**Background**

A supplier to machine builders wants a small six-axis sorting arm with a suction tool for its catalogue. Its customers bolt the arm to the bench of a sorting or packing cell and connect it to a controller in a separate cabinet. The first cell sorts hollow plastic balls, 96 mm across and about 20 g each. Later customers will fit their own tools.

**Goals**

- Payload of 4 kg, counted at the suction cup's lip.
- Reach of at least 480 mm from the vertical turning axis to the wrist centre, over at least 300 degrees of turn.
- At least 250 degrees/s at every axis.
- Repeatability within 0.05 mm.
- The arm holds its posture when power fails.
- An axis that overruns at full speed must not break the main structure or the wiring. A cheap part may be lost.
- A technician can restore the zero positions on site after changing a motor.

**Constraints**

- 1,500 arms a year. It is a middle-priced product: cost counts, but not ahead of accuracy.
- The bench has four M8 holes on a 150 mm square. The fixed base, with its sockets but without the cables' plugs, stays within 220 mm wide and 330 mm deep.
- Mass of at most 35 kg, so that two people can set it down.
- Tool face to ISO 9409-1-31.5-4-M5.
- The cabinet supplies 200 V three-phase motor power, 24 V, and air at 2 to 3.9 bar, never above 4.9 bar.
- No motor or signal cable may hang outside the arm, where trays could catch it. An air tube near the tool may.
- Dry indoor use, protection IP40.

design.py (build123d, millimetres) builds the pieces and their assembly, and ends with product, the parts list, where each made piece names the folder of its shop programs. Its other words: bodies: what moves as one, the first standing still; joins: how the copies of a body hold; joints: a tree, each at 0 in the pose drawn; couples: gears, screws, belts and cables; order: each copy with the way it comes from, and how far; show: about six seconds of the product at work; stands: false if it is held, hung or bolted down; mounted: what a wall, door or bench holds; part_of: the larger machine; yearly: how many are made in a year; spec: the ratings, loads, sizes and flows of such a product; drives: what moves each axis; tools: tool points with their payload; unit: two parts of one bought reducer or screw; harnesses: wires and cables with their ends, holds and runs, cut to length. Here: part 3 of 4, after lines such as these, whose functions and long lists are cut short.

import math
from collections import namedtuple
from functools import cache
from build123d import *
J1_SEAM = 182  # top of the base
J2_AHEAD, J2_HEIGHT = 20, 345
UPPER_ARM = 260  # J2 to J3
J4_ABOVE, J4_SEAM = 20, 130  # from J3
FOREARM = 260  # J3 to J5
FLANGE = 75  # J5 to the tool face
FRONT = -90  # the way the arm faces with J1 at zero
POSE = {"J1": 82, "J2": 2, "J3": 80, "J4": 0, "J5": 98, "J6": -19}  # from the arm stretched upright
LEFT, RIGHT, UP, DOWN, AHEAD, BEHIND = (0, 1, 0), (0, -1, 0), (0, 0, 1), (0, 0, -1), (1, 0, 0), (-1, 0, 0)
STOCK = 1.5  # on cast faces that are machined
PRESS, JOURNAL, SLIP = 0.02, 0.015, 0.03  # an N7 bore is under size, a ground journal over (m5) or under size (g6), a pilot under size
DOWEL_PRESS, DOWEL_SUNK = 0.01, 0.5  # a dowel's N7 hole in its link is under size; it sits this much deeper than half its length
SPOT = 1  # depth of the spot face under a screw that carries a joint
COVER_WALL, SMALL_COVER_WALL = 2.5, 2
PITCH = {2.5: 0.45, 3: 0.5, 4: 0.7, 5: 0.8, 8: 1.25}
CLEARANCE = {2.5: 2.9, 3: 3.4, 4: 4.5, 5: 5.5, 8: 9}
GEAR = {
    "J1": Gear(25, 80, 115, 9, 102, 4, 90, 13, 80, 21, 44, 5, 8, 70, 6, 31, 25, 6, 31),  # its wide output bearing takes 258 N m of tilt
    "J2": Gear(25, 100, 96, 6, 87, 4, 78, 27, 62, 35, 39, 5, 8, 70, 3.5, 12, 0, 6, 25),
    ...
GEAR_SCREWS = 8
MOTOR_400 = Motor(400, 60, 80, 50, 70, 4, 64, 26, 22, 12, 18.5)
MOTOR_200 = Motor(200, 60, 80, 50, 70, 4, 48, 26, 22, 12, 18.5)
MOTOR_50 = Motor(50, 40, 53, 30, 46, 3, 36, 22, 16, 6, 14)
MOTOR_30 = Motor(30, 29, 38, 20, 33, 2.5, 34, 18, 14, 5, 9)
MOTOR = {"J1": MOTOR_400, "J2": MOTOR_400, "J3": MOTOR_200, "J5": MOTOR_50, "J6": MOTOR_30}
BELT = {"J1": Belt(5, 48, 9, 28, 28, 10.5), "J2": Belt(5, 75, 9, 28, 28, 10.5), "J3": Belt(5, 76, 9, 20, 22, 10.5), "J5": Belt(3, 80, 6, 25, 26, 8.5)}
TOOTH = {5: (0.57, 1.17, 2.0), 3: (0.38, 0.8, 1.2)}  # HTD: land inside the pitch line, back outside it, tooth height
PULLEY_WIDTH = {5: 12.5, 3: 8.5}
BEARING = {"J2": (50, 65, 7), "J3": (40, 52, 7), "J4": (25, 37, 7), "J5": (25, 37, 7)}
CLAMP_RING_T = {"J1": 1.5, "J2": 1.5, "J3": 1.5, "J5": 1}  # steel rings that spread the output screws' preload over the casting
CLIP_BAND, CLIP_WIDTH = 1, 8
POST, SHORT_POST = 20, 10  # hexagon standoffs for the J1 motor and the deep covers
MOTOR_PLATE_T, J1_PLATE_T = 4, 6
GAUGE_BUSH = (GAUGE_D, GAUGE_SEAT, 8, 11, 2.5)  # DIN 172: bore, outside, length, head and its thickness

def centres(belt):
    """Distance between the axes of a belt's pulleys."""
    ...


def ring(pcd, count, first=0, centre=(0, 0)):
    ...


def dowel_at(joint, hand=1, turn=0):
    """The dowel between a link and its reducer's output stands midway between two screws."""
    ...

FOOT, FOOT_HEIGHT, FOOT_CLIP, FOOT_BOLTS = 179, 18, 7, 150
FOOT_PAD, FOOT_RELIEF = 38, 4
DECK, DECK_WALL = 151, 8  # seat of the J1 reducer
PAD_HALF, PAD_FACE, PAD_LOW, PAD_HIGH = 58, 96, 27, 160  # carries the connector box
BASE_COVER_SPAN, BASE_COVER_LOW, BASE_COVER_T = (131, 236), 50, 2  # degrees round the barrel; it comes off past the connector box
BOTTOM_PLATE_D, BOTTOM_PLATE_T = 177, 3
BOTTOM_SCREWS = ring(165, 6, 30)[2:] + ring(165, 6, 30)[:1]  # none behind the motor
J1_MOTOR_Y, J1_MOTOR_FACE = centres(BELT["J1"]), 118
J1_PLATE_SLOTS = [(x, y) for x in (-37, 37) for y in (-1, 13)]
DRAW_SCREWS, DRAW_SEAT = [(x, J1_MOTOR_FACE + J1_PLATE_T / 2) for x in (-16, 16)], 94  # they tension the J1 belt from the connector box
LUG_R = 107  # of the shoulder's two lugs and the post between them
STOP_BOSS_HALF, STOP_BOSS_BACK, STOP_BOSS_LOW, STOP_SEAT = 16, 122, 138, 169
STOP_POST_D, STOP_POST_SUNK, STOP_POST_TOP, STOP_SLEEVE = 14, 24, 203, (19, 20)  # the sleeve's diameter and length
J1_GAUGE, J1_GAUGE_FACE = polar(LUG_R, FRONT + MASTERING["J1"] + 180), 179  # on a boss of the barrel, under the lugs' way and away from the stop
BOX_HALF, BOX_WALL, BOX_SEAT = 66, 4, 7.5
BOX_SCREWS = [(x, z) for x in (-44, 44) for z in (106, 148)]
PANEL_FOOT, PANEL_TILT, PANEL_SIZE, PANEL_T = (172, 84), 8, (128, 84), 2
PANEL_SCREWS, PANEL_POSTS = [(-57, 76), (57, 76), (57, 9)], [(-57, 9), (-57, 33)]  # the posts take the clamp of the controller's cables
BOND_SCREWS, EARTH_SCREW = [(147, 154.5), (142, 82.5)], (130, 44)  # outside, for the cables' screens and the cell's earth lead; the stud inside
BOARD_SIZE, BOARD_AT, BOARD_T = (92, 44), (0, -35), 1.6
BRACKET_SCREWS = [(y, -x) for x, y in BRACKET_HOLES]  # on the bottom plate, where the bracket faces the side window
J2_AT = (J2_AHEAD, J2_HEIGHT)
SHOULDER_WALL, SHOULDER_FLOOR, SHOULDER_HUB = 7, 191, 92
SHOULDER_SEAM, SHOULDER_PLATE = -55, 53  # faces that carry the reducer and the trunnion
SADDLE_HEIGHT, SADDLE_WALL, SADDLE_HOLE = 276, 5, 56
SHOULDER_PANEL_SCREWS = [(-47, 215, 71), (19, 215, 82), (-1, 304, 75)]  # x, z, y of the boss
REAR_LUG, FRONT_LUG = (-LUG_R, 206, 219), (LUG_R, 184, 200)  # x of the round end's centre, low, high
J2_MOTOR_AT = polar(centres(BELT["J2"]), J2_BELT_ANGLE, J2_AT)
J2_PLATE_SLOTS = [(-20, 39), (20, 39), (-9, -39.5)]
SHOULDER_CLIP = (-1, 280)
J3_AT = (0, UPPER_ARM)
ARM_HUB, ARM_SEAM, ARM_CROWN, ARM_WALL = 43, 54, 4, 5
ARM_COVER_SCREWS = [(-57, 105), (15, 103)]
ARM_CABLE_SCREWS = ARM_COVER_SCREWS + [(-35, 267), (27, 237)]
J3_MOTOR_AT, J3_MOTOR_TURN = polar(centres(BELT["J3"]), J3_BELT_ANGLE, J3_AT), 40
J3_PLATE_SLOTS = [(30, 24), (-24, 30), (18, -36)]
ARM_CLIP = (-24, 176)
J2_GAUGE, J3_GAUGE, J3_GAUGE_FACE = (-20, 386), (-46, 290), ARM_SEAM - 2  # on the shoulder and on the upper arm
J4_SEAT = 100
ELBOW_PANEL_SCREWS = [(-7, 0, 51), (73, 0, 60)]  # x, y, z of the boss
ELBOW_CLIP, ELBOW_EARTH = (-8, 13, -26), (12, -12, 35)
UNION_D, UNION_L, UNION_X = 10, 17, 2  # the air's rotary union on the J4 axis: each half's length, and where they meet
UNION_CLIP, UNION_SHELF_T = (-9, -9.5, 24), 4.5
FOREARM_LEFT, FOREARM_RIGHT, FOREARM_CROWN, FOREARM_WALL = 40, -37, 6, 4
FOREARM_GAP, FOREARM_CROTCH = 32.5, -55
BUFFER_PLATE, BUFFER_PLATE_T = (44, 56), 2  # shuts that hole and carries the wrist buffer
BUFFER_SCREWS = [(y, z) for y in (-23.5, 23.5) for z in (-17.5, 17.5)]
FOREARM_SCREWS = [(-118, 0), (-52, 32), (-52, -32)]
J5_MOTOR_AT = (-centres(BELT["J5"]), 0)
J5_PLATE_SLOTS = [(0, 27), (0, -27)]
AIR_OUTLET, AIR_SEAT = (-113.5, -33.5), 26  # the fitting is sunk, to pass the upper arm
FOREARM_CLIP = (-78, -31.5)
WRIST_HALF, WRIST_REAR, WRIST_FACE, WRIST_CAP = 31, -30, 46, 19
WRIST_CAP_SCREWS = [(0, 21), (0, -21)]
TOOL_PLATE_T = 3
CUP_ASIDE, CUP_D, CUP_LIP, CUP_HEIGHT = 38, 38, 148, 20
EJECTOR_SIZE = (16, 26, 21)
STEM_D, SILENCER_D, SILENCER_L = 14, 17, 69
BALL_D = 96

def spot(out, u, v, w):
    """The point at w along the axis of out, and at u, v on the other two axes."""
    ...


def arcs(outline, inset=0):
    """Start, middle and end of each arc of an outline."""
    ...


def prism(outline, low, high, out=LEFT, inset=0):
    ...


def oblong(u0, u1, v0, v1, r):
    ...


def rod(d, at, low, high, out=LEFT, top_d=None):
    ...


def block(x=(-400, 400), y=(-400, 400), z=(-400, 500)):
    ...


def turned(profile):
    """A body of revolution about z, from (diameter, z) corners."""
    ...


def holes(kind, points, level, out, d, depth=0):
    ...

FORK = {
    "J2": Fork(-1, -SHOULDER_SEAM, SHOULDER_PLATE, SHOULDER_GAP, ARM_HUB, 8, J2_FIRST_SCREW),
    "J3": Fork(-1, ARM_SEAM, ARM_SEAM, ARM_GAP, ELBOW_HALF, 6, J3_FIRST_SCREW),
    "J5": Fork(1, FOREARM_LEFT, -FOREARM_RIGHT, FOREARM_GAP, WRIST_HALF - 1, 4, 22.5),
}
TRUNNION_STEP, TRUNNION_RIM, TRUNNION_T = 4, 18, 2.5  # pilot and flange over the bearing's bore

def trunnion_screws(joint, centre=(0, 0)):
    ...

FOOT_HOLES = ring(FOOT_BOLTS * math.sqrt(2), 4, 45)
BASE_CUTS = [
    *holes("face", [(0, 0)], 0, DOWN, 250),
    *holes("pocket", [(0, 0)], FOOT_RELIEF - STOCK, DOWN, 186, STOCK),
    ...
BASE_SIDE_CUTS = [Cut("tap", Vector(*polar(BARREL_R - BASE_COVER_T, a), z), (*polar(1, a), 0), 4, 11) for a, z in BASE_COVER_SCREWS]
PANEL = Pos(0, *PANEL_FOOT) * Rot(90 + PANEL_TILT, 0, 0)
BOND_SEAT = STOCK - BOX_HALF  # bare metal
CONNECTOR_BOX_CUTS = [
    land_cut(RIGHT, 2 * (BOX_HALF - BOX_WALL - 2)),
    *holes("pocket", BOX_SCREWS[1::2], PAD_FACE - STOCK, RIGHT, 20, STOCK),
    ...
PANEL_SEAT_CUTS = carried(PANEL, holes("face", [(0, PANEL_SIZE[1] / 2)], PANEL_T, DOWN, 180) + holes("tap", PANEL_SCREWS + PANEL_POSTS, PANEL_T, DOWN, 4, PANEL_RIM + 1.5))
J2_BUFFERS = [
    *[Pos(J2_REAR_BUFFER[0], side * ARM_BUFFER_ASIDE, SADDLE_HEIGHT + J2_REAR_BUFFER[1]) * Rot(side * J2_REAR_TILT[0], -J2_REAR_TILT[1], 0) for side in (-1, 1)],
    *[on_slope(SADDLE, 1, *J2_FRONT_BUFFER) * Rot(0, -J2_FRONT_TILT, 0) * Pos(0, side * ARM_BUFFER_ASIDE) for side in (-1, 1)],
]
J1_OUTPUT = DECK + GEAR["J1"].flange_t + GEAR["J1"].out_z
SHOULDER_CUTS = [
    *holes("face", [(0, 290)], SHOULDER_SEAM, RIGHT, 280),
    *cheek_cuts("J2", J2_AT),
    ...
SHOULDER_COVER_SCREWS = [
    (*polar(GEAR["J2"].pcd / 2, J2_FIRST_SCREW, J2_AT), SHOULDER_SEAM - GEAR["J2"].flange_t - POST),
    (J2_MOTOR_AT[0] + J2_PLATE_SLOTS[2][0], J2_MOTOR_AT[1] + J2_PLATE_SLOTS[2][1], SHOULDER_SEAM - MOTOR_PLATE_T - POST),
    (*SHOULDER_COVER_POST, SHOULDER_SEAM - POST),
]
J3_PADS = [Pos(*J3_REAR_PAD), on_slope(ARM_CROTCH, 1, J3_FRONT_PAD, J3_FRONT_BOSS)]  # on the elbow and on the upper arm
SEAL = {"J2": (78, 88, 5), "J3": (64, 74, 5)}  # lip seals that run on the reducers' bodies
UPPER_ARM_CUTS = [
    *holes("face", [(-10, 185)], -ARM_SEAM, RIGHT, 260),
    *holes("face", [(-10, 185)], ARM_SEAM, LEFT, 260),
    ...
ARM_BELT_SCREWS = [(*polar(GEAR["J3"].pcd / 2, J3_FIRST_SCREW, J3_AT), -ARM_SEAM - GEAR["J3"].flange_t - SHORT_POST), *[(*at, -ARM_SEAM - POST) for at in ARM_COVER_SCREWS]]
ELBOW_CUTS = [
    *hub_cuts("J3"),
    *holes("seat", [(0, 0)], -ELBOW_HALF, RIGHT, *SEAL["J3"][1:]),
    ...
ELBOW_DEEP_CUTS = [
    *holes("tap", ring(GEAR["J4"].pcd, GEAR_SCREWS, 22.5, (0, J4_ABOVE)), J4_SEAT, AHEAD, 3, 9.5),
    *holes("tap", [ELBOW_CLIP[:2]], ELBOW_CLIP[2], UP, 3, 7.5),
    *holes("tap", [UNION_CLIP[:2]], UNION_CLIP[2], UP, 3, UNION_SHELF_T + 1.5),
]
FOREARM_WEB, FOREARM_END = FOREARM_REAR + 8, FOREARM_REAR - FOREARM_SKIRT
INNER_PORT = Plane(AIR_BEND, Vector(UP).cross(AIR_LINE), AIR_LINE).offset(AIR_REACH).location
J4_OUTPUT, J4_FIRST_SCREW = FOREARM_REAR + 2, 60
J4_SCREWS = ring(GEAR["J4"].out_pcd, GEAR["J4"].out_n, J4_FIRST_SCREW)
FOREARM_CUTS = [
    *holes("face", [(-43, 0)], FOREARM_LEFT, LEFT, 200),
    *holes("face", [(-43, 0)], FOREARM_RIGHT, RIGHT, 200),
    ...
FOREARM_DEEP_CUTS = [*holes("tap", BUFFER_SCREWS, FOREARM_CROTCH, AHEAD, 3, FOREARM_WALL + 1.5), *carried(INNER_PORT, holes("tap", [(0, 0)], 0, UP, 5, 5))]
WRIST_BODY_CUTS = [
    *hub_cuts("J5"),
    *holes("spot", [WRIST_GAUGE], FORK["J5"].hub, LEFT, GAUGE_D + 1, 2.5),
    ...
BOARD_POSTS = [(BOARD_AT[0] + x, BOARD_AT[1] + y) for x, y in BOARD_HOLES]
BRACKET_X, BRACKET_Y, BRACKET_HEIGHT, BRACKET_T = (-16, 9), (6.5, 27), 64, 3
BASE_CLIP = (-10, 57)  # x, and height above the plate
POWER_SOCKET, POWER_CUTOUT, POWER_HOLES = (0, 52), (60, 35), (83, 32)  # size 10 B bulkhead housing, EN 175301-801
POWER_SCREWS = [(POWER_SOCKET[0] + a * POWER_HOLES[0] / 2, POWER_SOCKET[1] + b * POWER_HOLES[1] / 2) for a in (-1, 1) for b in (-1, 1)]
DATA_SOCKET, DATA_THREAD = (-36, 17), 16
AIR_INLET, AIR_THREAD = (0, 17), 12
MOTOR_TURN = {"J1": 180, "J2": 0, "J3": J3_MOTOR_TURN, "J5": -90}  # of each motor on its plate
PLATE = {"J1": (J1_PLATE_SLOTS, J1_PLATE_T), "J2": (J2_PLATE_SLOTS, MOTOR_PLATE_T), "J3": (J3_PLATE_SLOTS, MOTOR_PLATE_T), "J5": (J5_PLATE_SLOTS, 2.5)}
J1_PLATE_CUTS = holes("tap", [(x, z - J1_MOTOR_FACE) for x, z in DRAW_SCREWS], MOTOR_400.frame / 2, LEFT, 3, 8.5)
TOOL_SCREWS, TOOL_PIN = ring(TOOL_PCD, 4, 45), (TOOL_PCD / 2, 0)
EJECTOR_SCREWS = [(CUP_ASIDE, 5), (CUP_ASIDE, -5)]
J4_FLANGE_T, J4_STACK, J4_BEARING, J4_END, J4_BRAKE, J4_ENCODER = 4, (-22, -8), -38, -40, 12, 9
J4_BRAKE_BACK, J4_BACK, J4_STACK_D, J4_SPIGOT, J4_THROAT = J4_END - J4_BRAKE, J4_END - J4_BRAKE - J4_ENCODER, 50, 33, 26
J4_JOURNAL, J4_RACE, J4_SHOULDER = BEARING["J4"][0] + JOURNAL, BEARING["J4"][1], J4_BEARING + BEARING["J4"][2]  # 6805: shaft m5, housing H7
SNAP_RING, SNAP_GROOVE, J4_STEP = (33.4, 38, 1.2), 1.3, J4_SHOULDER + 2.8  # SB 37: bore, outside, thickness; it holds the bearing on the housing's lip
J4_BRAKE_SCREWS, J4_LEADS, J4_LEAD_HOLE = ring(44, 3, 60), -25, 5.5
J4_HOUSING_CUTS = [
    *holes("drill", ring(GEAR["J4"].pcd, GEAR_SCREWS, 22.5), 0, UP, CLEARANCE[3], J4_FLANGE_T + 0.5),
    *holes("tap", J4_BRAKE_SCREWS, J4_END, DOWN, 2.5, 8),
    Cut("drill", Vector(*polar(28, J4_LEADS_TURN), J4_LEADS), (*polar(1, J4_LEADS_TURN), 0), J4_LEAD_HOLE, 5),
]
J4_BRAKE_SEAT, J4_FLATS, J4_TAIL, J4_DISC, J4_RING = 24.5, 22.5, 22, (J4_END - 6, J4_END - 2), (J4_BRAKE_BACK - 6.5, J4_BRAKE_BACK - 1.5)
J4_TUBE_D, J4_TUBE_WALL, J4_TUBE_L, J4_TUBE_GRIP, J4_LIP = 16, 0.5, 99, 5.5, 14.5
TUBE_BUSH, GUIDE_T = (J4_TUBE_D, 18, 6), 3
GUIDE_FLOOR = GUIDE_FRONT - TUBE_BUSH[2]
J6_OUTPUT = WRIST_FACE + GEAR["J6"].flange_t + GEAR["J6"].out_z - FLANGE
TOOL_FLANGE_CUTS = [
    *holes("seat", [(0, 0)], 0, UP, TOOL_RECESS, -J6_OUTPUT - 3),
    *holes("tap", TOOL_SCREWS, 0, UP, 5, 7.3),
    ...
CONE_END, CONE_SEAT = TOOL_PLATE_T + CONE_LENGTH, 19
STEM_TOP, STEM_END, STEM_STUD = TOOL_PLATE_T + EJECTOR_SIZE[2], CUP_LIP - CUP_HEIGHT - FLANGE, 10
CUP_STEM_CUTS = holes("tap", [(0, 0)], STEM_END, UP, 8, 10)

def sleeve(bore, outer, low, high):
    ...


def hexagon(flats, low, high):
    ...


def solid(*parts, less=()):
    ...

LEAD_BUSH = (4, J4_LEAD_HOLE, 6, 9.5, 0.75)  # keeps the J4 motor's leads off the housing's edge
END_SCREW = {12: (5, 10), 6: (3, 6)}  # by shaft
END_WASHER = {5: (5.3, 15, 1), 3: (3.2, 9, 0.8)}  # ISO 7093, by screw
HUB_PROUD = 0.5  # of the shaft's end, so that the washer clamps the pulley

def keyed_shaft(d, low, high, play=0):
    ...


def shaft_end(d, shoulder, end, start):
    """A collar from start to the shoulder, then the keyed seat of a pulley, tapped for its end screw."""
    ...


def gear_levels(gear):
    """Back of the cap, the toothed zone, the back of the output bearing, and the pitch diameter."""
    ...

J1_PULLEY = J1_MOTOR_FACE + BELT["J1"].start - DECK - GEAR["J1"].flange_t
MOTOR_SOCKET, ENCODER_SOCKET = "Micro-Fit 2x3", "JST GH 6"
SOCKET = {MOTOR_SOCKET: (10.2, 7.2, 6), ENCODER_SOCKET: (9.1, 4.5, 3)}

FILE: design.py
def motor_sockets(motor):
    """Frames of the power and the encoder socket: z out of the mouth, x along the pins."""
    back = -motor.stator - motor.brake - motor.encoder
    if motor in (MOTOR_200, MOTOR_30):
        return [Plane((x * motor.frame, 0, back), LEFT, DOWN).location for x in (-0.18, 0.18)]
    return [Plane((0.3 * motor.frame, y * motor.frame, back + motor.encoder / 2), LEFT, AHEAD).location for y in (0.16, -0.16)]


def socket_room(place, kind):
    width, height, depth = SOCKET[kind]
    return place * block((-width / 2, width / 2), (-height / 2, height / 2), (-depth, 5))


def make_motor_encoder(motor):
    high, half = -motor.stator - motor.brake, 0.37 * motor.frame
    power, data = motor_sockets(motor)
    cap = prism(oblong(-half, 0.3 * motor.frame, -half, half, 0.09 * motor.frame), high - motor.encoder, high, UP)
    return solid(cap, less=[rod(0.3 * motor.frame + 1, (0, 0), high - 5, high, UP), socket_room(power, MOTOR_SOCKET), socket_room(data, ENCODER_SOCKET)])


def make_motor_rotor(motor):
    """Shaft with magnets, brake disc and code disc."""
    back = -motor.stator - motor.brake
    if motor is MOTOR_30:
        end = rod(motor.shaft + 2, (0, 0), -9, 2.5, UP).fuse(keyed_shaft(motor.shaft, 2.5, motor.reach))
    else:
        end = shaft_end(motor.shaft, BELT["J5" if motor is MOTOR_50 else "J2"].start, motor.reach, -9)
    discs = [rod(0.7 * motor.frame, (0, 0), -motor.stator - 4.8, -motor.stator - 1.5, UP), rod(0.3 * motor.frame, (0, 0), back - 4, back - 2, UP)]
    return solid(end, rod(motor.frame / 2, (0, 0), 3 - motor.stator, -8, UP), rod(motor.shaft, (0, 0), back - 3, -8, UP), *discs)


def pitch_radius(belt, teeth):
    return belt.pitch * teeth / (2 * math.pi)


def make_pulley(joint, teeth, flanged=False, hollow=False):
    """One pulley of a pair has flanges, so that the belt slides sideways onto the other."""
    belt, motor = BELT[joint], MOTOR[joint]
    land, back, height = TOOTH[belt.pitch]
    tip, width = pitch_radius(belt, teeth) - land, PULLEY_WIDTH[belt.pitch]
    with BuildPart() as pulley:
        with BuildSketch(Plane.XY.offset(1)):
            Circle(tip)
            with PolarLocations(tip - height / 2, teeth):
                Trapezoid(0.8 * belt.pitch, height + 0.4, 72, rotation=90, mode=Mode.SUBTRACT)
        extrude(amount=width - 2)
        rim = tip + back + 1.3 if flanged else tip - height - 1
        add([rod(2 * rim, (0, 0), z, z + 1, UP) for z in (0, width - 1)])
        if hollow:
            add(rod(GEAR[joint].shaft - PRESS, (0, 0), 0, width, UP), mode=Mode.SUBTRACT)
        else:
            add([keyed_shaft(motor.shaft, 0, width, SLIP), rod(motor.shaft + 5, (0, 0), motor.reach + HUB_PROUD - belt.start, width, UP)], mode=Mode.SUBTRACT)
    return pulley.part


def make_belt(joint):
    """Round the reducer's pulley at the origin and the motor's on +x. Teeth are drawn on the free runs."""
    belt = BELT[joint]
    land, back, height = TOOTH[belt.pitch]
    loop, low = [(0, 0, pitch_radius(belt, belt.gear_teeth)), (centres(belt), 0, pitch_radius(belt, belt.motor_teeth))], (PULLEY_WIDTH[belt.pitch] - belt.width) / 2
    big, small = arcs(loop, land)
    with BuildPart() as band:
        add(prism(loop, low, low + belt.width, UP, -back))
        add(prism(loop, low, low + belt.width, UP, land), mode=Mode.SUBTRACT)
        with BuildSketch(Plane.XY.offset(low)):
            for start, end in ((Vector(big[2]), Vector(small[0])), (Vector(small[2]), Vector(big[0]))):
                run = end - start
                with Locations(Pos((start + end) / 2) * Rot(0, 0, math.degrees(math.atan2(run.Y, run.X))) * Pos(0, -0.2)):
                    with GridLocations(belt.pitch, 1, int(run.length / belt.pitch) - 4, 1):
                        Trapezoid(0.72 * belt.pitch, height + 0.2, 70, align=(Align.CENTER, Align.MIN))
        extrude(amount=belt.width)
    return band.part


def make_j4_stator():
    low, high = J4_STACK
    return solid(sleeve(35, 50, low, high), sleeve(36, 45.5, low - 4, high + 4))


def make_j4_brake():
    body = [sleeve(J4_THROAT, J4_STACK_D, J4_BRAKE_BACK, J4_END), sleeve(J4_THROAT, J4_SPIGOT - SLIP, J4_BRAKE_BACK - 1, J4_END + 1.2)]
    return solid(*body, less=[rod(37, (0, 0), J4_DISC[0] - 0.2, J4_DISC[1] + 0.2, UP), *[rod(CLEARANCE[2.5], at, J4_BRAKE_BACK, J4_END, UP) for at in J4_BRAKE_SCREWS]])


def make_j4_brake_disc():
    half = J4_FLATS / 2 + SLIP
    return solid(rod(36, (0, 0), *J4_DISC, UP), less=[rod(J4_BRAKE_SEAT + 2 * SLIP, (0, 0), *J4_DISC, UP) & block(y=(-half, half))])


J4_ENCODER_SOCKET = Plane((J4_STACK_D / 2, 0, J4_BACK + J4_ENCODER / 2), LEFT, AHEAD).location
J4_RING_D = 32
J4_SET_SCREW = Plane((0, J4_RING_D / 2 - SLIP / 2, sum(J4_RING) / 2), AHEAD, LEFT).location  # reached through a hole in the reader

def make_j4_encoder():
    ways = [socket_room(J4_ENCODER_SOCKET, ENCODER_SOCKET), J4_SET_SCREW * rod(CLEARANCE[3], (0, 0), 0, 10, UP)]
    screws = [rod(CLEARANCE[2.5], at, J4_BACK, J4_BRAKE_BACK, UP) for at in J4_BRAKE_SCREWS]
    return solid(sleeve(J4_THROAT, J4_STACK_D, J4_BACK, J4_BRAKE_BACK), less=[rod(J4_SPIGOT, (0, 0), J4_BACK + 2, J4_BRAKE_BACK, UP), *ways, *screws])


def make_j4_encoder_ring():
    return solid(sleeve(J4_TAIL, J4_RING_D, *J4_RING), less=[J4_SET_SCREW * rod(3, (0, 0), 1, -6, UP)])


def make_power_socket():
    """On the outside of the panel, with its two locking levers."""
    frame = [prism(oblong(-46.5, 46.5, -21.5, 21.5, 4), 0, 4, UP), prism(oblong(-36, 36, -21, 21, 4), 4, 27, UP)]
    levers = [block((x - 2, x + 2), (-11, 11), (12, 40)) for x in (-37, 37)]
    screws = [rod(CLEARANCE[4], (x - POWER_SOCKET[0], y - POWER_SOCKET[1]), 0, 4, UP) for x, y in POWER_SCREWS]
    return solid(*frame, *levers, less=[block((-28, 28), (-17, 17)), *screws])


def make_power_insert():
    return solid(block((-28, 28), (-17, 17), (-8, 22)), less=[rod(2.5, (7 * x, 5 * y - 2.5), 12, 22, UP) for x in range(-3, 4) for y in range(-2, 4)])


DATA_BACK, INLET_L = 10, 14  # to where the lead and the tube leave


def make_data_socket():
    """It comes from behind the panel with its lead; z = 0 is the panel's inner face."""
    return solid(hexagon(DATA_THREAD + 3, -4, 0), rod(DATA_THREAD, (0, 0), -DATA_BACK, 8, UP), rod(12, (0, 0), 8, 18, UP), less=[rod(9, (0, 0), 9, 18, UP)])


def make_air_inlet():
    body = [hexagon(AIR_THREAD + 3, 0, 4), rod(9, (0, 0), 4, INLET_L, UP), rod(AIR_THREAD, (0, 0), -INLET_L, 0, UP)]
    return solid(*body, less=[rod(4, (0, 0), INLET_L - 9, INLET_L, UP), rod(2.5, (0, 0), -INLET_L, INLET_L, UP)])


def make_union_body():
    return solid(turned([(4, -UNION_L), (UNION_D - 1, -UNION_L), (UNION_D, 0.5 - UNION_L), (UNION_D, 0), (6, 0), (6, -5), (2.5, -5), (2.5, 11 - UNION_L), (4, 11 - UNION_L)]))


def make_union_spindle():
    return solid(turned([(2.5, -4.9), (6 - SLIP, -4.9), (6 - SLIP, 0.1), (8, 0.1), (8, UNION_L), (4, UNION_L), (4, UNION_L - 11), (2.5, UNION_L - 11)]))


def make_snap_ring():
    bore, outer, thickness = SNAP_RING
    return solid(sleeve(bore, outer, 0, thickness), less=[block((0, outer), (-3, 3))])


def make_nut(thread, flats, height):
    return solid(hexagon(flats, 0, height), less=[rod(thread, (0, 0), 0, height, UP)])


FITTING_L = 15  # to the tube's mouth


def make_push_in_fitting():
    return solid(rod(8, (0, 0), 0, FITTING_L, UP), rod(5, (0, 0), -3, 0, UP), less=[hexagon(2.5, -3, FITTING_L), rod(4, (0, 0), 4, FITTING_L, UP)])


EJECTOR_AXIS = TOOL_PLATE_T + 10


def make_ejector():
    width, length, _ = EJECTOR_SIZE
    at = (CUP_ASIDE, EJECTOR_AXIS)
    ports = [rod(5, at, -length / 2, 5 - length / 2), rod(8, at, length / 2 - 6, length / 2), rod(2, at, -length / 2, length / 2), rod(8, (CUP_ASIDE, 0), STEM_TOP - STEM_STUD - 0.7, STEM_TOP, UP)]
    body = prism(oblong(CUP_ASIDE - width / 2, CUP_ASIDE + width / 2, -length / 2, length / 2, 1.5), TOOL_PLATE_T, STEM_TOP, UP)
    return solid(body, less=ports + [rod(3, screw, TOOL_PLATE_T, TOOL_PLATE_T + 6, UP) for screw in EJECTOR_SCREWS])


def make_silencer():
    d, end = SILENCER_D, SILENCER_L
    return solid(turned([(5, -5), (8, -5), (8, 0), (d, 0), (d, 5), (d - 1.5, 5), (d - 1.5, end - 5), (d, end - 5), (d, end - 1), (d - 2, end), (6, end)]))


def make_cup_spigot():
    return solid(turned([(3, STEM_END - 8), (8, STEM_END - 8), (8, STEM_END), (19, STEM_END), (19, STEM_END + 6), (10, STEM_END + 6), (10, STEM_END + 9), (3, STEM_END + 9)]))


def make_suction_cup():
    top, lip = STEM_END + 6, CUP_LIP - FLANGE
    return solid(turned([(10, top), (22, top), (CUP_D - 3, top + 4), (CUP_D - 3, top + 5.5), (27, top + 8.5), (CUP_D + 1, lip - 1), (CUP_D, lip), (23, top + 8.5), (CUP_D - 7, top + 4.8), (22, top + 3), (10, top + 3)]))


def make_ball():
    return solid(Solid.make_sphere(BALL_D / 2), less=[Solid.make_sphere(BALL_D / 2 - 0.8)])



BASE = Location()
SHOULDER = Rot(0, 0, FRONT + POSE["J1"])
ARM = SHOULDER * Pos(J2_AHEAD, 0, J2_HEIGHT) * Rot(0, POSE["J2"], 0)
ELBOW = ARM * Pos(0, 0, UPPER_ARM) * Rot(0, POSE["J3"] - 90, 0)
FORE = ELBOW * Pos(FOREARM, 0, J4_ABOVE) * Rot(POSE["J4"], 0, 0)
WRIST = FORE * Rot(0, POSE["J5"], 0)
TOOL = WRIST * Rot(POSE["J6"], 0, 0) * Plane((FLANGE, 0, 0), UP, AHEAD).location
FRAME = {"base": BASE, "shoulder": SHOULDER, "upper arm": ARM, "elbow": ELBOW, "forearm": FORE, "wrist": WRIST, "tool": TOOL}
LINKS = dict(zip(POSE, zip(FRAME, list(FRAME)[1:])))  # what carries each joint, and what it moves
OVER = Rot(180, 0, 0)


def point(frame, *at):
    return [round(v, 3) for v in (frame * Pos(*at)).position]


def way(frame, direction=UP):
    return [round(v, 6) for v in (frame * Pos(*direction)).position - frame.position]


def on(frame, out, at, level, x=None):
    """A place on a link, with z along out."""
    return frame * Plane(spot(out, *at, level), x or (UP if out[0] else AHEAD), out).location


# ======== Copies, in the order in which they go together

COPIES, BODIES, JOINS, ORDER, PLACE = {}, {link: [] for link in FRAME}, [], [], {}


def copy(piece, body, place):
    COPIES.setdefault(piece, []).append(place)
    name = f"{piece}-{len(COPIES[piece])}"
    BODIES.setdefault(body, []).append(name)
    PLACE[name] = place
    return name


def put(names, source=None, travel=150, steps=ORDER):
    steps.append({"put": names, "from": source, "travel": travel} if source else {"put": names})


def fit(piece, body, *places, join=None, steps=ORDER, source=None, travel=150):
    """Copies that come along their own z axis, unless a source is given."""
    names = [copy(piece, body, place) for place in places]
    put(names, source or way(places[0]), travel, steps)
    JOINS.extend([name, *join] for name in names if join)
    return names[0]


def at_each(frame, points, z=0, over=False):
    return [frame * Pos(x, y, z) * (OVER if over else BASE) for x, y in points]


def group(name):
    ORDER.append({"group": name, "steps": []})
    return ORDER[-1]["steps"]


def reducer(joint, place, steps, source=None):
    (carrier, moved), output = LINKS[joint], place * Rot(0, 0, OUTPUT_TURN[joint])
    put([copy(f"{joint} reducer housing", carrier, place), copy(f"{joint} flexspline", moved, output), copy(f"{joint} wave generator", f"{joint} input", place)], source, 80, steps)


def doweled_link(joint, piece, out, level, **clocking):
    """Starts a link's group. Its dowel is pressed in while it lies bare on the press, so that no force goes through the reducer's bearing."""
    d, moved = GEAR[joint].dowel, LINKS[joint][1]
    steps, link = group(moved), copy(piece, moved, FRAME[moved])
    put([link], steps=steps)
    hole = on(FRAME[moved], out, dowel_at(joint, **clocking), level) * Pos(0, 0, -d - DOWEL_SUNK)
    fit(f"Dowel {d}x{2 * d}", moved, hole, join=(link, "press"), steps=steps, travel=60)
    return steps


def output_screws(joint, seat, screw, travel=150):
    gear, moved = GEAR[joint], LINKS[joint][1]
    fit(f"{joint} clamp ring", moved, seat, travel=travel)
    fit(screw, moved, *at_each(seat, ring(gear.out_pcd, gear.out_n), CLAMP_RING_T[joint]), travel=travel)


OUTPUT_TURN = {"J1": FRONT + POSE["J1"], "J2": POSE["J2"], "J3": POSE["J3"] - 90, "J4": POSE["J4"] + J4_FIRST_SCREW - 90, "J5": -POSE["J5"], "J6": POSE["J6"]}


def servo(joint, place, rotor_body):
    name = f"Motor {MOTOR[joint].watts} W"
    PLACE[f"{joint} motor"] = place
    SERVO[joint] = [copy(f"{name} {part}", LINKS[joint][0], place) for part in ("stator", "brake", "encoder")] + [copy(f"{name} rotor", rotor_body, place)]
    return SERVO[joint]


SERVO, PULLEYS = {}, {}


def keyed_pulley(joint, piece, body, face, steps):
    belt, motor = BELT[joint], MOTOR[joint]
    screw, length = END_SCREW[motor.shaft]
    PULLEYS[body] = fit(piece, body, face * Pos(0, 0, belt.start), steps=steps)
    fit(f"Large washer M{screw}", body, face * Pos(0, 0, motor.reach + HUB_PROUD), steps=steps)
    fit(f"Button screw M{screw}x{length}", body, face * Pos(0, 0, motor.reach + HUB_PROUD + END_WASHER[screw][2]), steps=steps)


def motor_group(joint, place, plate, pulley="Flanged"):
    """A motor on its slotted plate, with its pulley."""
    motor, carrier, steps = MOTOR[joint], LINKS[joint][0], group(f"{joint} motor")
    face = place * Rot(0, 0, MOTOR_TURN[joint])
    put(servo(joint, face, f"{joint} motor"), steps=steps)
    fit(plate, carrier, place, steps=steps)
    fit("Screw M3x8" if joint == "J5" else "Screw M4x12", carrier, *at_each(face, ring(motor.pcd, 4, 45), PLATE[joint][1]), steps=steps)
    keyed_pulley(joint, f"{pulley} pulley {BELT[joint].motor_teeth} teeth", f"{joint} motor", face, steps)
    return [f"@{joint} motor"]


def belt_on(joint, gear_face):
    toward = (PLACE[f"{joint} motor"].position - gear_face.position).normalized()
    place = Plane(gear_face.position, toward, Vector(way(gear_face))).location * Pos(0, 0, BELT[joint].start)
    # The belt is hooked over the flanged pulley and slid onto the plain one before the plate is drawn tight
    ORDER.append({"put": [copy(f"{joint} belt", LINKS[joint][0], place)], "in_place": "threaded"})


def bearing(joint, place, inner_body, outer_body, steps):
    rings = [copy(f"{joint} bearing outer ring", outer_body, place), copy(f"{joint} bearing inner ring", inner_body, place)]
    put(rings, way(place), 60, steps)
    return rings[0]


def forked_joint(joint, centre, hub_piece, trunnion, screws, source, pulley="Plain"):
    """The hub slides between the cheeks; then reducer and trunnion go in from the two sides."""
    gear, fork, (carrier, moved) = GEAR[joint], FORK[joint], LINKS[joint]
    near, far, frame, hub = (0, fork.side, 0), (0, -fork.side, 0), FRAME[carrier], FRAME[moved]
    steps = doweled_link(joint, hub_piece, near, fork.side * (fork.face - gear.out_z), hand=fork.side)
    outer_ring = bearing(joint, on(hub, far, (0, 0), -fork.side * (fork.hub - 0.5 - BEARING[joint][2])), carrier, moved, steps)
    JOINS.append([outer_ring, f"{hub_piece}-1", "press"])
    if joint in SEAL:
        fit(f"{joint} lip seal", moved, on(hub, near, (0, 0), fork.side * (fork.hub - SEAL[joint][2])), join=(f"{hub_piece}-1", "press"), steps=steps)
    put([f"@{moved}"], source, 200)
    reducer(joint, on(frame, far, centre, fork.side * fork.face), group(f"{joint} reducer"))
    put([f"@{joint} reducer"], way(frame, near))
    seats = [on(frame, near, at, fork.side * (fork.face + gear.flange_t)) for at in ring(gear.pcd, GEAR_SCREWS, fork.first, centre)]
    if joint in SEAL:  # one screw of the ring is a standoff for the cover
        fit(f"Standoff M{gear.screw} long stud", carrier, seats.pop(0))
    fit(screws[0], carrier, *seats)
    output_screws(joint, on(hub, far, (0, 0), fork.side * (fork.face - gear.out_z - fork.web + SPOT)), screws[1])
    turn = Rot(0, 0, -40 if fork.side < 0 else 0)
    name = fit(trunnion, carrier, on(frame, far, centre, -fork.side * fork.plate) * turn)
    fit(screws[2], carrier, *at_each(PLACE[name], trunnion_screws(joint), TRUNNION_T))
    face = on(frame, near, centre, fork.side * fork.face)
    keyed_pulley(joint, f"{pulley} pulley {BELT[joint].gear_teeth} teeth", f"{joint} input", face, ORDER)
    return face


CLIP = {"base": 12, "shoulder": 12, "upper arm": 11, "elbow": 10, "forearm": 5}  # bundles' diameters
CLIP_AT = {
    "base": on(BASE, BEHIND, (-BASE_CLIP[0], FOOT_RELIEF + BASE_CLIP[1]), BRACKET_Y[0], RIGHT),
    "shoulder": on(SHOULDER, LEFT, SHOULDER_CLIP, SHOULDER_PLATE + STOCK),
    "upper arm": on(ARM, LEFT, ARM_CLIP, ARM_SEAM),
    "elbow": on(ELBOW, UP, ELBOW_CLIP[:2], ELBOW_CLIP[2], RIGHT),
    "forearm": on(FORE, RIGHT, FOREARM_CLIP, FOREARM_RIGHT, UP),
}
CLIPS, RING_TERMINAL = {}, 0.8


def clamp_harness():
    """Each clip is opened round the laid harness and screwed down through its link's open cover."""
    # The union takes its two tubes above the elbow's opening, and is then lowered onto the J4 axis.
    union = on(ELBOW, AHEAD, (0, J4_ABOVE), UNION_X)
    ORDER.append({"put": [copy("Air union body", "elbow", union), copy("Air union spindle", "forearm", union)], "path": [way(ELBOW, move) for move in ((15, 0, 0), (0, 0, 100))]})
    tab = ELBOW * Pos(*UNION_CLIP) * Pos(0, 0, 2 * CLIP_BAND)
    fit(f"Cable clip {UNION_D} mm", "elbow", tab * Rot(0, 0, 90) * OVER, join=("Air union body-1", "clamp"), source=way(ELBOW))
    fit("Button screw M3x6", "elbow", tab)
    for link, place in CLIP_AT.items():
        CLIPS[link] = fit(f"Cable clip {CLIP[link]} mm", link, place)
        fit("Button screw M3x6", link, place * Pos(0, 0, 2 * CLIP_BAND))
    fit("Earth screw", "elbow", ELBOW * Pos(*ELBOW_EARTH) * Pos(0, 0, RING_TERMINAL))


def build_base():
    put([copy("Base", "base", BASE)])
    fit("Stop post", "base", Pos(0, LUG_R, STOP_SEAT), join=("Base-1", "press"))
    fit("Stop sleeve", "base", Pos(0, LUG_R, J1_SEAM), join=("Stop post-1", "press"))
    fit("Gauge bush", "base", Pos(*J1_GAUGE, J1_GAUGE_FACE), join=("Base-1", "press"), travel=60)
    gear_place, steps = Pos(0, 0, DECK + GEAR["J1"].flange_t), group("J1 reducer")
    reducer("J1", gear_place, steps)
    PULLEYS["J1 input"] = fit("Hollow pulley 28 teeth", "J1 input", gear_place * Pos(0, 0, J1_PULLEY), join=("J1 wave generator-1", "press"), steps=steps, source=DOWN)
    put(["@J1 reducer"], UP)
    fit("Screw M4x16", "base", *at_each(gear_place, ring(GEAR["J1"].pcd, GEAR_SCREWS, 22.5)))
    motor = Pos(0, J1_MOTOR_Y, J1_MOTOR_FACE)
    fit(f"Standoff M4x{POST}", "base", *at_each(motor, J1_PLATE_SLOTS, J1_PLATE_T + POST, True), travel=180)
    drive = motor_group("J1", motor, "Base motor plate", "Plain")
    belt_on("J1", Pos(0, 0, J1_MOTOR_FACE))
    put(drive, DOWN, 180)
    fit("Screw M4x12", "base", *at_each(motor, J1_PLATE_SLOTS, 0, True))
    fit("Screw M3x20", "base", *[on(BASE, LEFT, at, DRAW_SEAT) for at in DRAW_SCREWS])

    floor, steps = Pos(0, 0, FOOT_RELIEF), group("bottom plate")
    put([copy("Bottom plate", "base", floor * Pos(0, 0, -BOTTOM_PLATE_T))], steps=steps)
    fit("Cable bracket", "base", floor * Rot(0, 0, -90), steps=steps)
    fit("Button screw M3x6", "base", *at_each(floor, BRACKET_SCREWS, BRACKET_T), steps=steps)
    fit("Standoff M3x8", "base", *at_each(floor, BOARD_POSTS), steps=steps)
    fit("Battery board", "base", floor * Pos(*BOARD_AT, 8), steps=steps)
    fit("Button screw M3x6", "base", *at_each(floor, BOARD_POSTS, 8 + BOARD_T), steps=steps)
    put(["@bottom plate"], DOWN)
    fit("Countersunk screw M3x8", "base", *at_each(floor, BOTTOM_SCREWS, 0.04 - BOTTOM_PLATE_T, True))


def fit_connector_box():
    fit("Connector box", "base", BASE, source=LEFT)
    fit("Screw M4x16", "base", *[on(BASE, LEFT, at, PAD_FACE + BOX_SEAT) for at in BOX_SCREWS])
    fit("Button screw M4x8", "base", *[on(BASE, BEHIND, at, BOND_SEAT) for at in BOND_SCREWS])
    # Earth stud: its head bears on bare metal; one nut holds it, and a lock nut clamps the ring terminal on that.
    fit("Button screw M4x16", "base", on(BASE, BEHIND, EARTH_SCREW, BOND_SEAT))
    earth_nut("Earth nut", 0)


def earth_nut(nut, height):
    ORDER.append({"put": [copy(nut, "base", on(BASE, AHEAD, EARTH_SCREW, height + BOX_WALL - BOX_HALF))], "path": [[30, 0, 0], [0, 0, 70], [0, 100, 0]]})


def close_base():
    """The data socket's lead is fed in ahead of the panel. It is tied and plugged through the side window, whose cover goes on last."""
    earth_nut("Earth lock nut", 4)
    steps = group("panel")
    put([copy("Connector panel", "base", PANEL)], steps=steps)
    fit("Clinch nut", "base", *at_each(PANEL, POWER_SCREWS, PANEL_T), join=("Connector panel-1", "press"), steps=steps)
    fit("Data socket", "base", PANEL * Pos(*DATA_SOCKET, PANEL_T) * OVER, steps=steps, source=way(PANEL))
    fit("Data socket nut", "base", PANEL * Pos(*DATA_SOCKET) * OVER, steps=steps)
    fit("Air inlet", "base", PANEL * Pos(*AIR_INLET) * OVER, steps=steps)
    fit("Air inlet nut", "base", PANEL * Pos(*AIR_INLET, PANEL_T), steps=steps)
    socket = PANEL * Pos(*POWER_SOCKET) * OVER
    put([copy("Motor socket housing", "base", socket), copy("Motor socket insert", "base", socket)], way(socket), 60, steps)
    fit("Button screw M4x10", "base", *at_each(PANEL, POWER_SCREWS, -4, True), steps=steps)
    put(["@panel"], way(socket))
    fit("Button screw M4x8", "base", *at_each(PANEL, PANEL_SCREWS, over=True))
    fit("Standoff M4x35", "base", *at_each(PANEL, PANEL_POSTS, over=True))
    fit("Base cover", "base", BASE, source=BEHIND)
    for cut in BASE_SIDE_CUTS:
        fit("Button screw M4x8", "base", Plane(cut.at, z_dir=cut.out).location * Pos(0, 0, BASE_COVER_T))
    for x, y in FOOT_HOLES:
        for piece, z in (("Foot washer", FOOT_HEIGHT), ("Foot bolt", FOOT_HEIGHT + 1.6)):
            ORDER.append({"put": [copy(piece, "base", Pos(x, y, z))], "path": [[0, 0, 30], [2 * x, 0, 0]]})


def build_shoulder():
    fit("Base cable tube", "shoulder", SHOULDER * Pos(0, 0, J1_OUTPUT))
    steps = doweled_link("J1", "Shoulder", DOWN, J1_OUTPUT)
    for place in (SHOULDER * Pos(-LUG_R, 0, REAR_LUG[2]), on(SHOULDER, DOWN, (-LUG_R, 0), REAR_LUG[1] + SPOT), on(SHOULDER, LEFT, J2_GAUGE, SHOULDER_PLATE)):
        fit("Gauge bush", "shoulder", place, join=("Shoulder-1", "press"), steps=steps, travel=60)
    put(["@shoulder"], UP)
    output_screws("J1", SHOULDER * Pos(0, 0, SHOULDER_FLOOR - SPOT), "Screw M5x20", 250)
    for place in J2_BUFFERS:
        fit("Arm buffer", "shoulder", SHOULDER * place, join=("Shoulder-1", "glue"))
    fit("Saddle cap", "shoulder", SHOULDER * Pos(0, 0, SADDLE_HEIGHT - 2), join=("Shoulder-1", "press"))


def build_upper_arm():
    face = forked_joint("J2", J2_AT, "Upper arm", "Shoulder trunnion", ("Screw M4x16", "Screw M5x16", "Button screw M3x8"), UP, "Flanged")
    motor = on(SHOULDER, RIGHT, J2_MOTOR_AT, SHOULDER_SEAM)
    put(motor_group("J2", motor, "Shoulder motor plate", "Plain"), way(motor), 180)
    fit("Screw M4x12", "shoulder", *at_each(motor, J2_PLATE_SLOTS[:2], MOTOR_PLATE_T))
    fit(f"Standoff M4x{POST}", "shoulder", *[on(SHOULDER, RIGHT, (x, z), seat + POST) for x, z, seat in SHOULDER_COVER_SCREWS[1:]])
    belt_on("J2", face)
    fit("Gauge bush", "upper arm", on(ARM, LEFT, J3_GAUGE, J3_GAUGE_FACE), join=("Upper arm-1", "press"), travel=60)
    fit("Stop pad", "upper arm", ARM * J3_PADS[1], join=("Upper arm-1", "glue"))


def build_elbow():
    face = forked_joint("J3", J3_AT, "Elbow", "Elbow trunnion", ("Screw M3x16", "Screw M4x12", "Button screw M3x8"), UP)
    fit("Stop pad", "elbow", ELBOW * J3_PADS[0], join=("Elbow-1", "glue"))
    motor = on(ARM, RIGHT, J3_MOTOR_AT, -ARM_SEAM)
    put(motor_group("J3", motor, "Arm motor plate"), way(motor), 180)
    fit("Button screw M4x10", "upper arm", *at_each(motor, J3_PLATE_SLOTS, MOTOR_PLATE_T))
    fit(f"Standoff M3x{POST}", "upper arm", *[on(ARM, RIGHT, at, -ARM_SEAM) for at in ARM_COVER_SCREWS])
    belt_on("J3", face)

    back, steps = on(ELBOW, AHEAD, (0, J4_ABOVE), J4_SEAT + J4_FLANGE_T), group("tube guide")
    put([copy("Tube guide", "elbow", back)], steps=steps)
    fit("Tube bush", "elbow", back * Pos(0, 0, GUIDE_FLOOR), join=("Tube guide-1", "press"), steps=steps, travel=40)
    steps = group("J4 cartridge")
    put([copy("J4 motor housing", "elbow", back)], steps=steps)
    leads = J4_HOUSING_CUTS[-1]
    fit("Lead bush", "elbow", back * Plane(leads.at, z_dir=leads.out).location, join=("J4 motor housing-1", "glue"), steps=steps)
    bearing("J4", back * Pos(0, 0, J4_BEARING), "J4 input", "elbow", steps)
    fit("J4 snap ring", "elbow", back * Pos(0, 0, J4_SHOULDER), join=("J4 motor housing-1", "snap"), steps=steps)
    # The inner ring stands on an anvil, through the housing's open back, while the shaft is pressed in.
    fit("J4 rotor shaft", "J4 input", back, join=("J4 bearing inner ring-1", "press"), steps=steps)
    put([copy("J4 stator", "elbow", back), copy("J4 rotor", "J4 input", back)], way(back), 80, steps)
    put([copy("J4 brake", "elbow", back), copy("J4 brake disc", "J4 input", back)], way(back, DOWN), 60, steps)
    put([copy("J4 encoder", "elbow", back), copy("J4 encoder ring", "J4 input", back)], way(back, DOWN), 60, steps)
    fit("Set screw M3x5", "J4 input", back * J4_SET_SCREW, steps=steps, travel=40)
    put(["@tube guide"], way(back, DOWN), 60, steps)
    fit("Screw M2.5x30", "elbow", *at_each(back, J4_BRAKE_SCREWS, J4_BACK - GUIDE_T, True), steps=steps)
    gear_place = back * Pos(0, 0, GEAR["J4"].flange_t)
    reducer("J4", gear_place, steps, way(back))
    JOINS.extend([["J4 stator-1", "J4 motor housing-1", "glue"], ["J4 rotor-1", "J4 rotor shaft-1", "glue"]])
    put(["@J4 cartridge"], way(back))
    fit("Screw M3x16", "elbow", *at_each(gear_place, ring(GEAR["J4"].pcd, GEAR_SCREWS, 22.5)))


def build_forearm_and_wrist():
    ahead, collar, steps = way(FORE, AHEAD), on(FORE, AHEAD, (0, 0), J4_OUTPUT), group("cable tube")
    put([copy("Tube collar", "forearm", collar)], steps=steps)
    fit("Elbow cable tube", "forearm", collar * Pos(0, 0, J4_TUBE_GRIP) * OVER, join=("Tube collar-1", "press"), steps=steps)
    put(["@cable tube"], ahead)
    doweled_link("J4", "Forearm", BEHIND, J4_OUTPUT, turn=J4_FIRST_SCREW)
    put(["@forearm"], ahead)
    fit("Screw M4x12", "forearm", *[on(FORE, AHEAD, at, FOREARM_WEB - SPOT) for at in J4_SCREWS], travel=200)
    # The threads of all air fittings are sealed with anaerobic sealant.
    fit("Push-in fitting", "forearm", FORE * INNER_PORT)
    fit("Push-in fitting", "forearm", on(FORE, LEFT, AIR_OUTLET, AIR_SEAT))
    plate, steps = on(FORE, AHEAD, (0, 0), FOREARM_CROTCH), group("wrist stop")
    put([copy("Buffer plate", "forearm", plate)], steps=steps)
    fit("Wrist buffer", "forearm", plate * Pos(0, 0, BUFFER_PLATE_T), join=("Buffer plate-1", "glue"), steps=steps)
    put(["@wrist stop"], ahead)
    fit("Button screw M3x6", "forearm", *[on(FORE, AHEAD, at, FOREARM_CROTCH + BUFFER_PLATE_T) for at in BUFFER_SCREWS])
    face = forked_joint("J5", (0, 0), "Wrist body", "Wrist trunnion", ("Screw M3x12", "Screw M3x8", "Button screw M3x6"), ahead)
    motor = on(FORE, LEFT, J5_MOTOR_AT, FOREARM_LEFT)
    put(motor_group("J5", motor, "Wrist motor plate"), way(motor))
    fit("Screw M3x8", "forearm", *at_each(motor, J5_PLATE_SLOTS, PLATE["J5"][1]))
    belt_on("J5", face)

    gear = GEAR["J6"]
    gear_place, steps = on(WRIST, AHEAD, (0, 0), WRIST_FACE + gear.flange_t), group("J6 drive")
    motor = gear_place * Pos(0, 0, -gear.flange_t - gear.cap_l)
    reducer("J6", gear_place, steps)
    put(servo("J6", motor, "J6 input"), way(motor, DOWN), 60, steps)
    fit("Screw M2.5x8", "wrist", *at_each(motor, ring(MOTOR_30.pcd, 4, 45), -4, True), steps=steps)
    put(["@J6 drive"], way(motor))
    fit("Screw M3x12", "wrist", *at_each(gear_place, ring(gear.pcd, GEAR_SCREWS, 22.5)))
    steps = doweled_link("J6", "Tool flange", DOWN, J6_OUTPUT)
    fit("Tool dowel", "tool", TOOL * Pos(*TOOL_PIN, -5), join=("Tool flange-1", "press"), steps=steps)
    put(["@tool"], way(TOOL))
    fit("Screw M3x8", "tool", *at_each(TOOL, ring(gear.out_pcd, gear.out_n), J6_OUTPUT + 3))


def fit_covers():
    for piece, link, out, screw, wall, seats in (
        ("Shoulder belt cover", "shoulder", RIGHT, "Screw M4x8", COVER_WALL, SHOULDER_COVER_SCREWS),
        ("Shoulder cable cover", "shoulder", LEFT, "Screw M4x8", COVER_WALL, SHOULDER_PANEL_SCREWS),
        ("Arm belt cover", "upper arm", RIGHT, "Screw M3x8", COVER_WALL, ARM_BELT_SCREWS),
        ("Arm cable cover", "upper arm", LEFT, "Screw M3x8", COVER_WALL, [(*at, ARM_SEAM) for at in ARM_CABLE_SCREWS]),
        ("Elbow cover", "elbow", UP, "Screw M3x8", SMALL_COVER_WALL, ELBOW_PANEL_SCREWS),
        ("Forearm belt cover", "forearm", LEFT, "Screw M3x8", SMALL_COVER_WALL, [(*at, FOREARM_LEFT) for at in FOREARM_SCREWS]),
        ("Forearm cable cover", "forearm", RIGHT, "Screw M3x6", SMALL_COVER_WALL, [(*at, FOREARM_RIGHT) for at in FOREARM_SCREWS]),
        ("Wrist cap", "wrist", BEHIND, "Screw M3x8", SMALL_COVER_WALL, [(*at, WRIST_REAR) for at in WRIST_CAP_SCREWS]),
    ):
        fit(piece, link, FRAME[link], source=way(FRAME[link], out))
        fit(screw, link, *[on(FRAME[link], out, (u, v), seat + sum(out) * wall) for u, v, seat in seats])

def build_tool():
    steps, port = group("ejector"), (CUP_ASIDE, EJECTOR_AXIS)
    put([copy("Tool plate", "tool", TOOL)], steps=steps)
    fit("Ejector", "tool", TOOL, steps=steps)
    fit("Button screw M3x8", "tool", *at_each(TOOL, EJECTOR_SCREWS, 0, True), steps=steps)
    fit("Silencer", "tool", on(TOOL, LEFT, port, EJECTOR_SIZE[1] / 2), steps=steps)
    fit("Push-in fitting", "tool", on(TOOL, RIGHT, port, -EJECTOR_SIZE[1] / 2), steps=steps)
    put(["@ejector"], way(TOOL))
    fit("Tool cone", "tool", TOOL)
    fit("Screw M5x25", "tool", *at_each(TOOL, TOOL_SCREWS, CONE_SEAT))
    cup = TOOL * Pos(CUP_ASIDE, 0)
    fit("Cup stem", "tool", cup)
    put([copy("Cup spigot", "tool", cup), copy("Suction cup", "tool", cup)], way(TOOL))
    fit("Ball", "tool", cup * Pos(0, 0, CUP_LIP - FLANGE + math.sqrt(BALL_D**2 - CUP_D**2) / 2 - 0.2))


for build in (build_base, fit_connector_box, build_shoulder, build_upper_arm, build_elbow, build_forearm_and_wrist, clamp_harness, fit_covers, close_base, build_tool):
    build()


# ======== Pieces

WHITE, GREY = "#eef0f2 paint", "#a9afb2 paint"


def made(material, finish, *names):
    return {name: {"folder": name.lower().replace(" ", "_"), "material": material, "finish": finish} for name in names}


def bought(name, material, finish, grams, threads=(), **more):
    return {"bought": name, "material": material, "finish": finish, "grams": grams, **({"threads": list(threads)} if threads else {}), **more}


def thread(d, start, end, male=False, pitch=None):
    return {"male": male, "d": d, "pitch": pitch or PITCH[d], "from": list(start), "to": list(end)}


def tapped(d, points, start, end, **more):
    return [thread(d, (*at, start), (*at, end), **more) for at in points]


def taps(cuts):
    return [thread(cut.d, cut.at, cut.at - Vector(cut.out) * cut.depth) for cut in cuts if cut.kind == "tap"]


AXIS = [(0, 0)]
PIECES = {
    # The foundry solution treats, quenches and ages the six links to T6; the machine shop has no furnace step for A356
    **made("aluminium A356", GREY, "Base", "Connector box"),
    **made("aluminium A356", WHITE, "Shoulder", "Upper arm", "Elbow", "Forearm", "Wrist body"),
    **made("PC-ABS", "#eef0f2 plastic", "Shoulder belt cover", "Shoulder cable cover", "Arm belt cover", "Arm cable cover", "Elbow cover", "Forearm belt cover", "Forearm cable cover", "Wrist cap"),
    **made("aluminium 5052-H32", GREY, "Base cover"),
    **made("mild steel S235", "zinc steel", "Bottom plate", "Cable bracket", "Connector panel", "Base motor plate", "Shoulder motor plate", "Arm motor plate", "Wrist motor plate", "Stop post", "Buffer plate"),
    **made("steel C45", "blackened steel", "Shoulder trunnion", "Elbow trunnion", "Wrist trunnion", "J4 rotor shaft", "Tool flange", *[f"{joint} clamp ring" for joint in CLAMP_RING_T]),
    **made("aluminium 6061-T6", "aluminium", "J4 motor housing", "Tube guide", "Tool plate", "Tool cone", "Cup stem"),
    **made("acetal (POM)", "white plastic", "Base cable tube", "Tube collar"),
    **made("rubber NBR", "#e2e4e6 plastic", "Stop pad", "Arm buffer", "Wrist buffer"),  # 90 Shore A
    **made("stainless steel 304", "stainless steel", "Elbow cable tube"),
    **made("FR4", "green", "Battery board"),
}
for piece, threads in {
    "Base": taps(BASE_CUTS + BASE_SIDE_CUTS),
    "Connector box": taps(CONNECTOR_BOX_CUTS + PANEL_SEAT_CUTS),
    "Shoulder": taps(SHOULDER_CUTS),
    "Upper arm": taps(UPPER_ARM_CUTS),
    "Elbow": taps(ELBOW_CUTS + ELBOW_DEEP_CUTS),
    "Forearm": taps(FOREARM_CUTS + FOREARM_DEEP_CUTS),
    "Wrist body": taps(WRIST_BODY_CUTS),
    "J4 motor housing": taps(J4_HOUSING_CUTS),
    "Tool flange": taps(TOOL_FLANGE_CUTS),
    "Cup stem": taps(CUP_STEM_CUTS) + tapped(8, AXIS, STEM_TOP - STEM_STUD, STEM_TOP - 2, male=True),
    "Bottom plate": tapped(3, BOARD_POSTS + BRACKET_SCREWS, 0, BOTTOM_PLATE_T),
    "Base motor plate": taps(J1_PLATE_CUTS),
    "Cable bracket": taps(holes("tap", [BASE_CLIP], BRACKET_Y[0], RIGHT, 3, BRACKET_T)),
}.items():
    PIECES[piece]["threads"] = threads

# All screws carry a locking patch; the cap screws are class 12.9.
for piece in COPIES:
    kind, _, size = piece.rpartition(" ")
    if standard := {"Screw": "ISO4762", "Button screw": "ISO7380", "Countersunk screw": "ISO10642"}.get(kind):
        PIECES[piece] = {"bought": f"{standard} {size}", "finish": "blackened steel" if kind == "Screw" and size != "M3x12" else "zinc steel"}
    elif standard := {"Dowel": "ISO2338", "Set screw": "ISO4026"}.get(kind):
        PIECES[piece] = {"bought": f"{standard} {size}"}

# Rated and peak torque at the joint (N m), speed (degrees a second), grams of the reducer's three parts.
# No torque is above the reducer's rating or 0.7 x ratio x the motor's; at these speeds the motors run at about 5,670 rpm.
DRIVE = {
    "J1": (60, 120, 425, (780, 290, 280)),
    "J2": (67, 157, 340, (850, 330, 220)),
    "J3": (34, 74, 385, (530, 190, 130)),
    "J4": (22, 43, 425, (350, 120, 90)),
    "J5": (7.8, 28, 327, (230, 62, 38)),
    "J6": (3.3, 8.3, 680, (240, 45, 18)),
}
for joint, gear in GEAR.items():
    name = f"strain wave reducer, sealed unit {gear.size} with crossed roller bearing, {gear.ratio} to 1, " + (f"bore {gear.bore}" if gear.bore else f"keyed input {gear.shaft}")
    back, grams = gear_levels(gear)[0], DRIVE[joint][3]
    end_thread = tapped(END_SCREW[gear.shaft][0], AXIS, -MOTOR[joint].reach, END_SCREW[gear.shaft][1] + 1 - MOTOR[joint].reach) if joint in FORK else ()
    motor_threads = tapped(MOTOR_30.screw, ring(MOTOR_30.pcd, 4, 45), back, back + 5) if joint == "J6" else ()
    PIECES[f"{joint} reducer housing"] = bought(name, "alloy steel", "blackened steel", grams[0], motor_threads)
    PIECES[f"{joint} flexspline"] = bought(name, "alloy steel", "bright steel", grams[1], tapped(gear.out_screw, ring(gear.out_pcd, gear.out_n), gear.out_z, gear.out_z - 2 * gear.out_screw))
    PIECES[f"{joint} wave generator"] = bought(name, "bearing steel", "bright steel", grams[2], end_thread)

for motor, grams in ((MOTOR_400, 1600), (MOTOR_200, 1200), (MOTOR_50, 480), (MOTOR_30, 220)):
    name = f"AC servo motor 200 V {motor.watts} W, {motor.frame} frame, with 24 V spring brake and absolute encoder"
    end_thread = () if motor is MOTOR_30 else tapped(END_SCREW[motor.shaft][0], AXIS, motor.reach, motor.reach - END_SCREW[motor.shaft][1] - 1)
    PIECES[f"Motor {motor.watts} W stator"] = bought(name, "laminated steel and copper", "black paint", round(0.53 * grams), () if motor is MOTOR_30 else tapped(motor.screw, ring(motor.pcd, 4, 45), 0, -9))
    PIECES[f"Motor {motor.watts} W brake"] = bought(name, "steel", "grey steel", round(0.24 * grams))
    PIECES[f"Motor {motor.watts} W encoder"] = bought(name, "PBT", "black plastic", round(0.03 * grams))
    PIECES[f"Motor {motor.watts} W rotor"] = bought(name, "steel with magnets", "bright steel", round(0.2 * grams), end_thread)

for joint, belt in BELT.items():
    length = belt.pitch * belt.teeth
    PIECES[f"{joint} belt"] = bought(f"timing belt round-tooth {belt.pitch} mm, {belt.width} wide, endless, {length} long, {belt.teeth} teeth", "rubber", "black rubber", round(length * belt.width * belt.pitch / 1300), flexible=True)
    for kind, teeth in (("Flanged", belt.motor_teeth), ("Plain", belt.gear_teeth)):
        name = f"timing pulley HTD {belt.pitch}M, {teeth} teeth, {belt.width} mm belt, {kind.lower()}, bore {MOTOR[joint].shaft}, keyway"
        PIECES[f"{kind} pulley {teeth} teeth"] = bought(name, "aluminium 6061", "aluminium", round(pitch_radius(belt, teeth) ** 2 * PULLEY_WIDTH[belt.pitch] / 150))

for joint, grams in (("J2", 52), ("J3", 33), ("J4", 22), ("J5", 22)):
    for which, share in (("outer", 0.7), ("inner", 0.3)):
        PIECES[f"{joint} bearing {which} ring"] = bought("thin section bearing {} x {} x {}, radial, sealed, C3".format(*BEARING[joint]), "bearing steel", "bright steel", round(share * grams))

STANDOFFS = {"M4x20": (4, POST, 10), "M4x35": (4, 35, 8), "M4 long stud": (4, POST, 16), "M3x20": (3, POST, 6), "M3 long stud": (3, SHORT_POST, 16), "M3x8": (3, 8, 3)}
for size, (d, length, stud) in STANDOFFS.items():
    threads = tapped(d, AXIS, 0, -stud, male=True) + tapped(d, AXIS, length, length - min(9, length - 1))
    PIECES[f"Standoff {size}"] = bought(f"male-female hexagon standoff M{d} x {length} + {stud}, steel" + ", stud to order" * (stud > 10), "steel", "zinc steel", round(d * d * length / 50, 1), threads)

for d in CLIP.values():
    PIECES[f"Cable clip {d} mm"] = bought(f"nylon P-clip {d} mm, {CLIP_WIDTH} wide, M3", "PA6", "black plastic", 0.7, flexible=True)

FRAMELESS, HOLLOW_BRAKE = "frameless torque motor 50 x 14, bore 26, 0.42 N m, 200 V winding", "spring-applied brake 0.4 N m, 24 V, hub with two flats, 50 x 12"
RING_ENCODER, SOCKET_10B = "magnetic encoder ring and reader 32, bore 22 with set screw, absolute multi-turn", "heavy-duty connector 10 B, bulkhead housing with 42-pole crimp insert, 250 V 10 A"
CUP = f"bellows suction cup {CUP_D} mm, 1.5 folds, silicone, M8 male, 40 N"
UNION = "rotary union with ball bearing, push-in for 4 mm tube at both ends, 10 bar"
EJECTOR_PORTS = [thread(d, (CUP_ASIDE, side * EJECTOR_SIZE[1] / 2, EJECTOR_AXIS), (CUP_ASIDE, side * (EJECTOR_SIZE[1] / 2 - depth), EJECTOR_AXIS)) for d, side, depth in ((5, -1, 5), (8, 1, 6))]
PIECES |= {
    "Hollow pulley 28 teeth": bought("timing pulley HTD 5M, 28 teeth, 9 mm belt, flanged, bore 31 N7", "steel", "bright steel", 75),
    "J4 stator": bought(FRAMELESS, "laminated silicon steel", "copper", 113),
    "J4 rotor": bought(FRAMELESS, "steel ring with neodymium magnets", "nickel", 49),
    "J4 brake": bought(HOLLOW_BRAKE, "mild steel S235", "zinc steel", 100),
    "J4 brake disc": bought(HOLLOW_BRAKE, "steel with linings", "grey steel", 14),
    "J4 encoder": bought(RING_ENCODER, "aluminium", "black paint", 18),
    "J4 encoder ring": bought(RING_ENCODER, "steel", "nickel", 16, [thread(3, point(J4_SET_SCREW, 0, 0, 0), point(J4_SET_SCREW, 0, 0, -5))]),
    **{f"{joint} lip seal": bought("rotary shaft seal {} x {} x {}, nbr".format(*size), "rubber NBR", "black rubber", 9) for joint, size in SEAL.items()},
    "Stop sleeve": bought("rubber sleeve {} x {} x {}, nbr, 90 Shore A".format(STOP_POST_D, *STOP_SLEEVE), "rubber NBR", "#a9afb2 plastic", 3.3),
    "Gauge bush": bought("headed drill bush DIN 172, {} x {} x {}, hardened".format(*GAUGE_BUSH), "hardened steel", "bright steel", 2.8),
    "Tube bush": bought("plain bush {} x {} x {}, self-lubricating plastic".format(*TUBE_BUSH), "PA6", "grey plastic", 0.4),
    "Lead bush": bought("flanged plain bush {} x {} x {}, flange {}, plastic".format(*LEAD_BUSH), "PA6", "grey plastic", 0.15),
    "Saddle cap": bought(f"sealing end cap {SADDLE_HOLE} x 4, nbr", "rubber NBR", "#eef0f2 plastic", 12),
    "J4 snap ring": bought("bore snap ring SB 37, circlip without lugs, 1.2 thick", "spring steel", "blackened steel", 2.3, flexible=True),
    "Air union body": bought(UNION, "brass", "nickel", 7),
    "Air union spindle": bought(UNION, "brass", "nickel", 5),
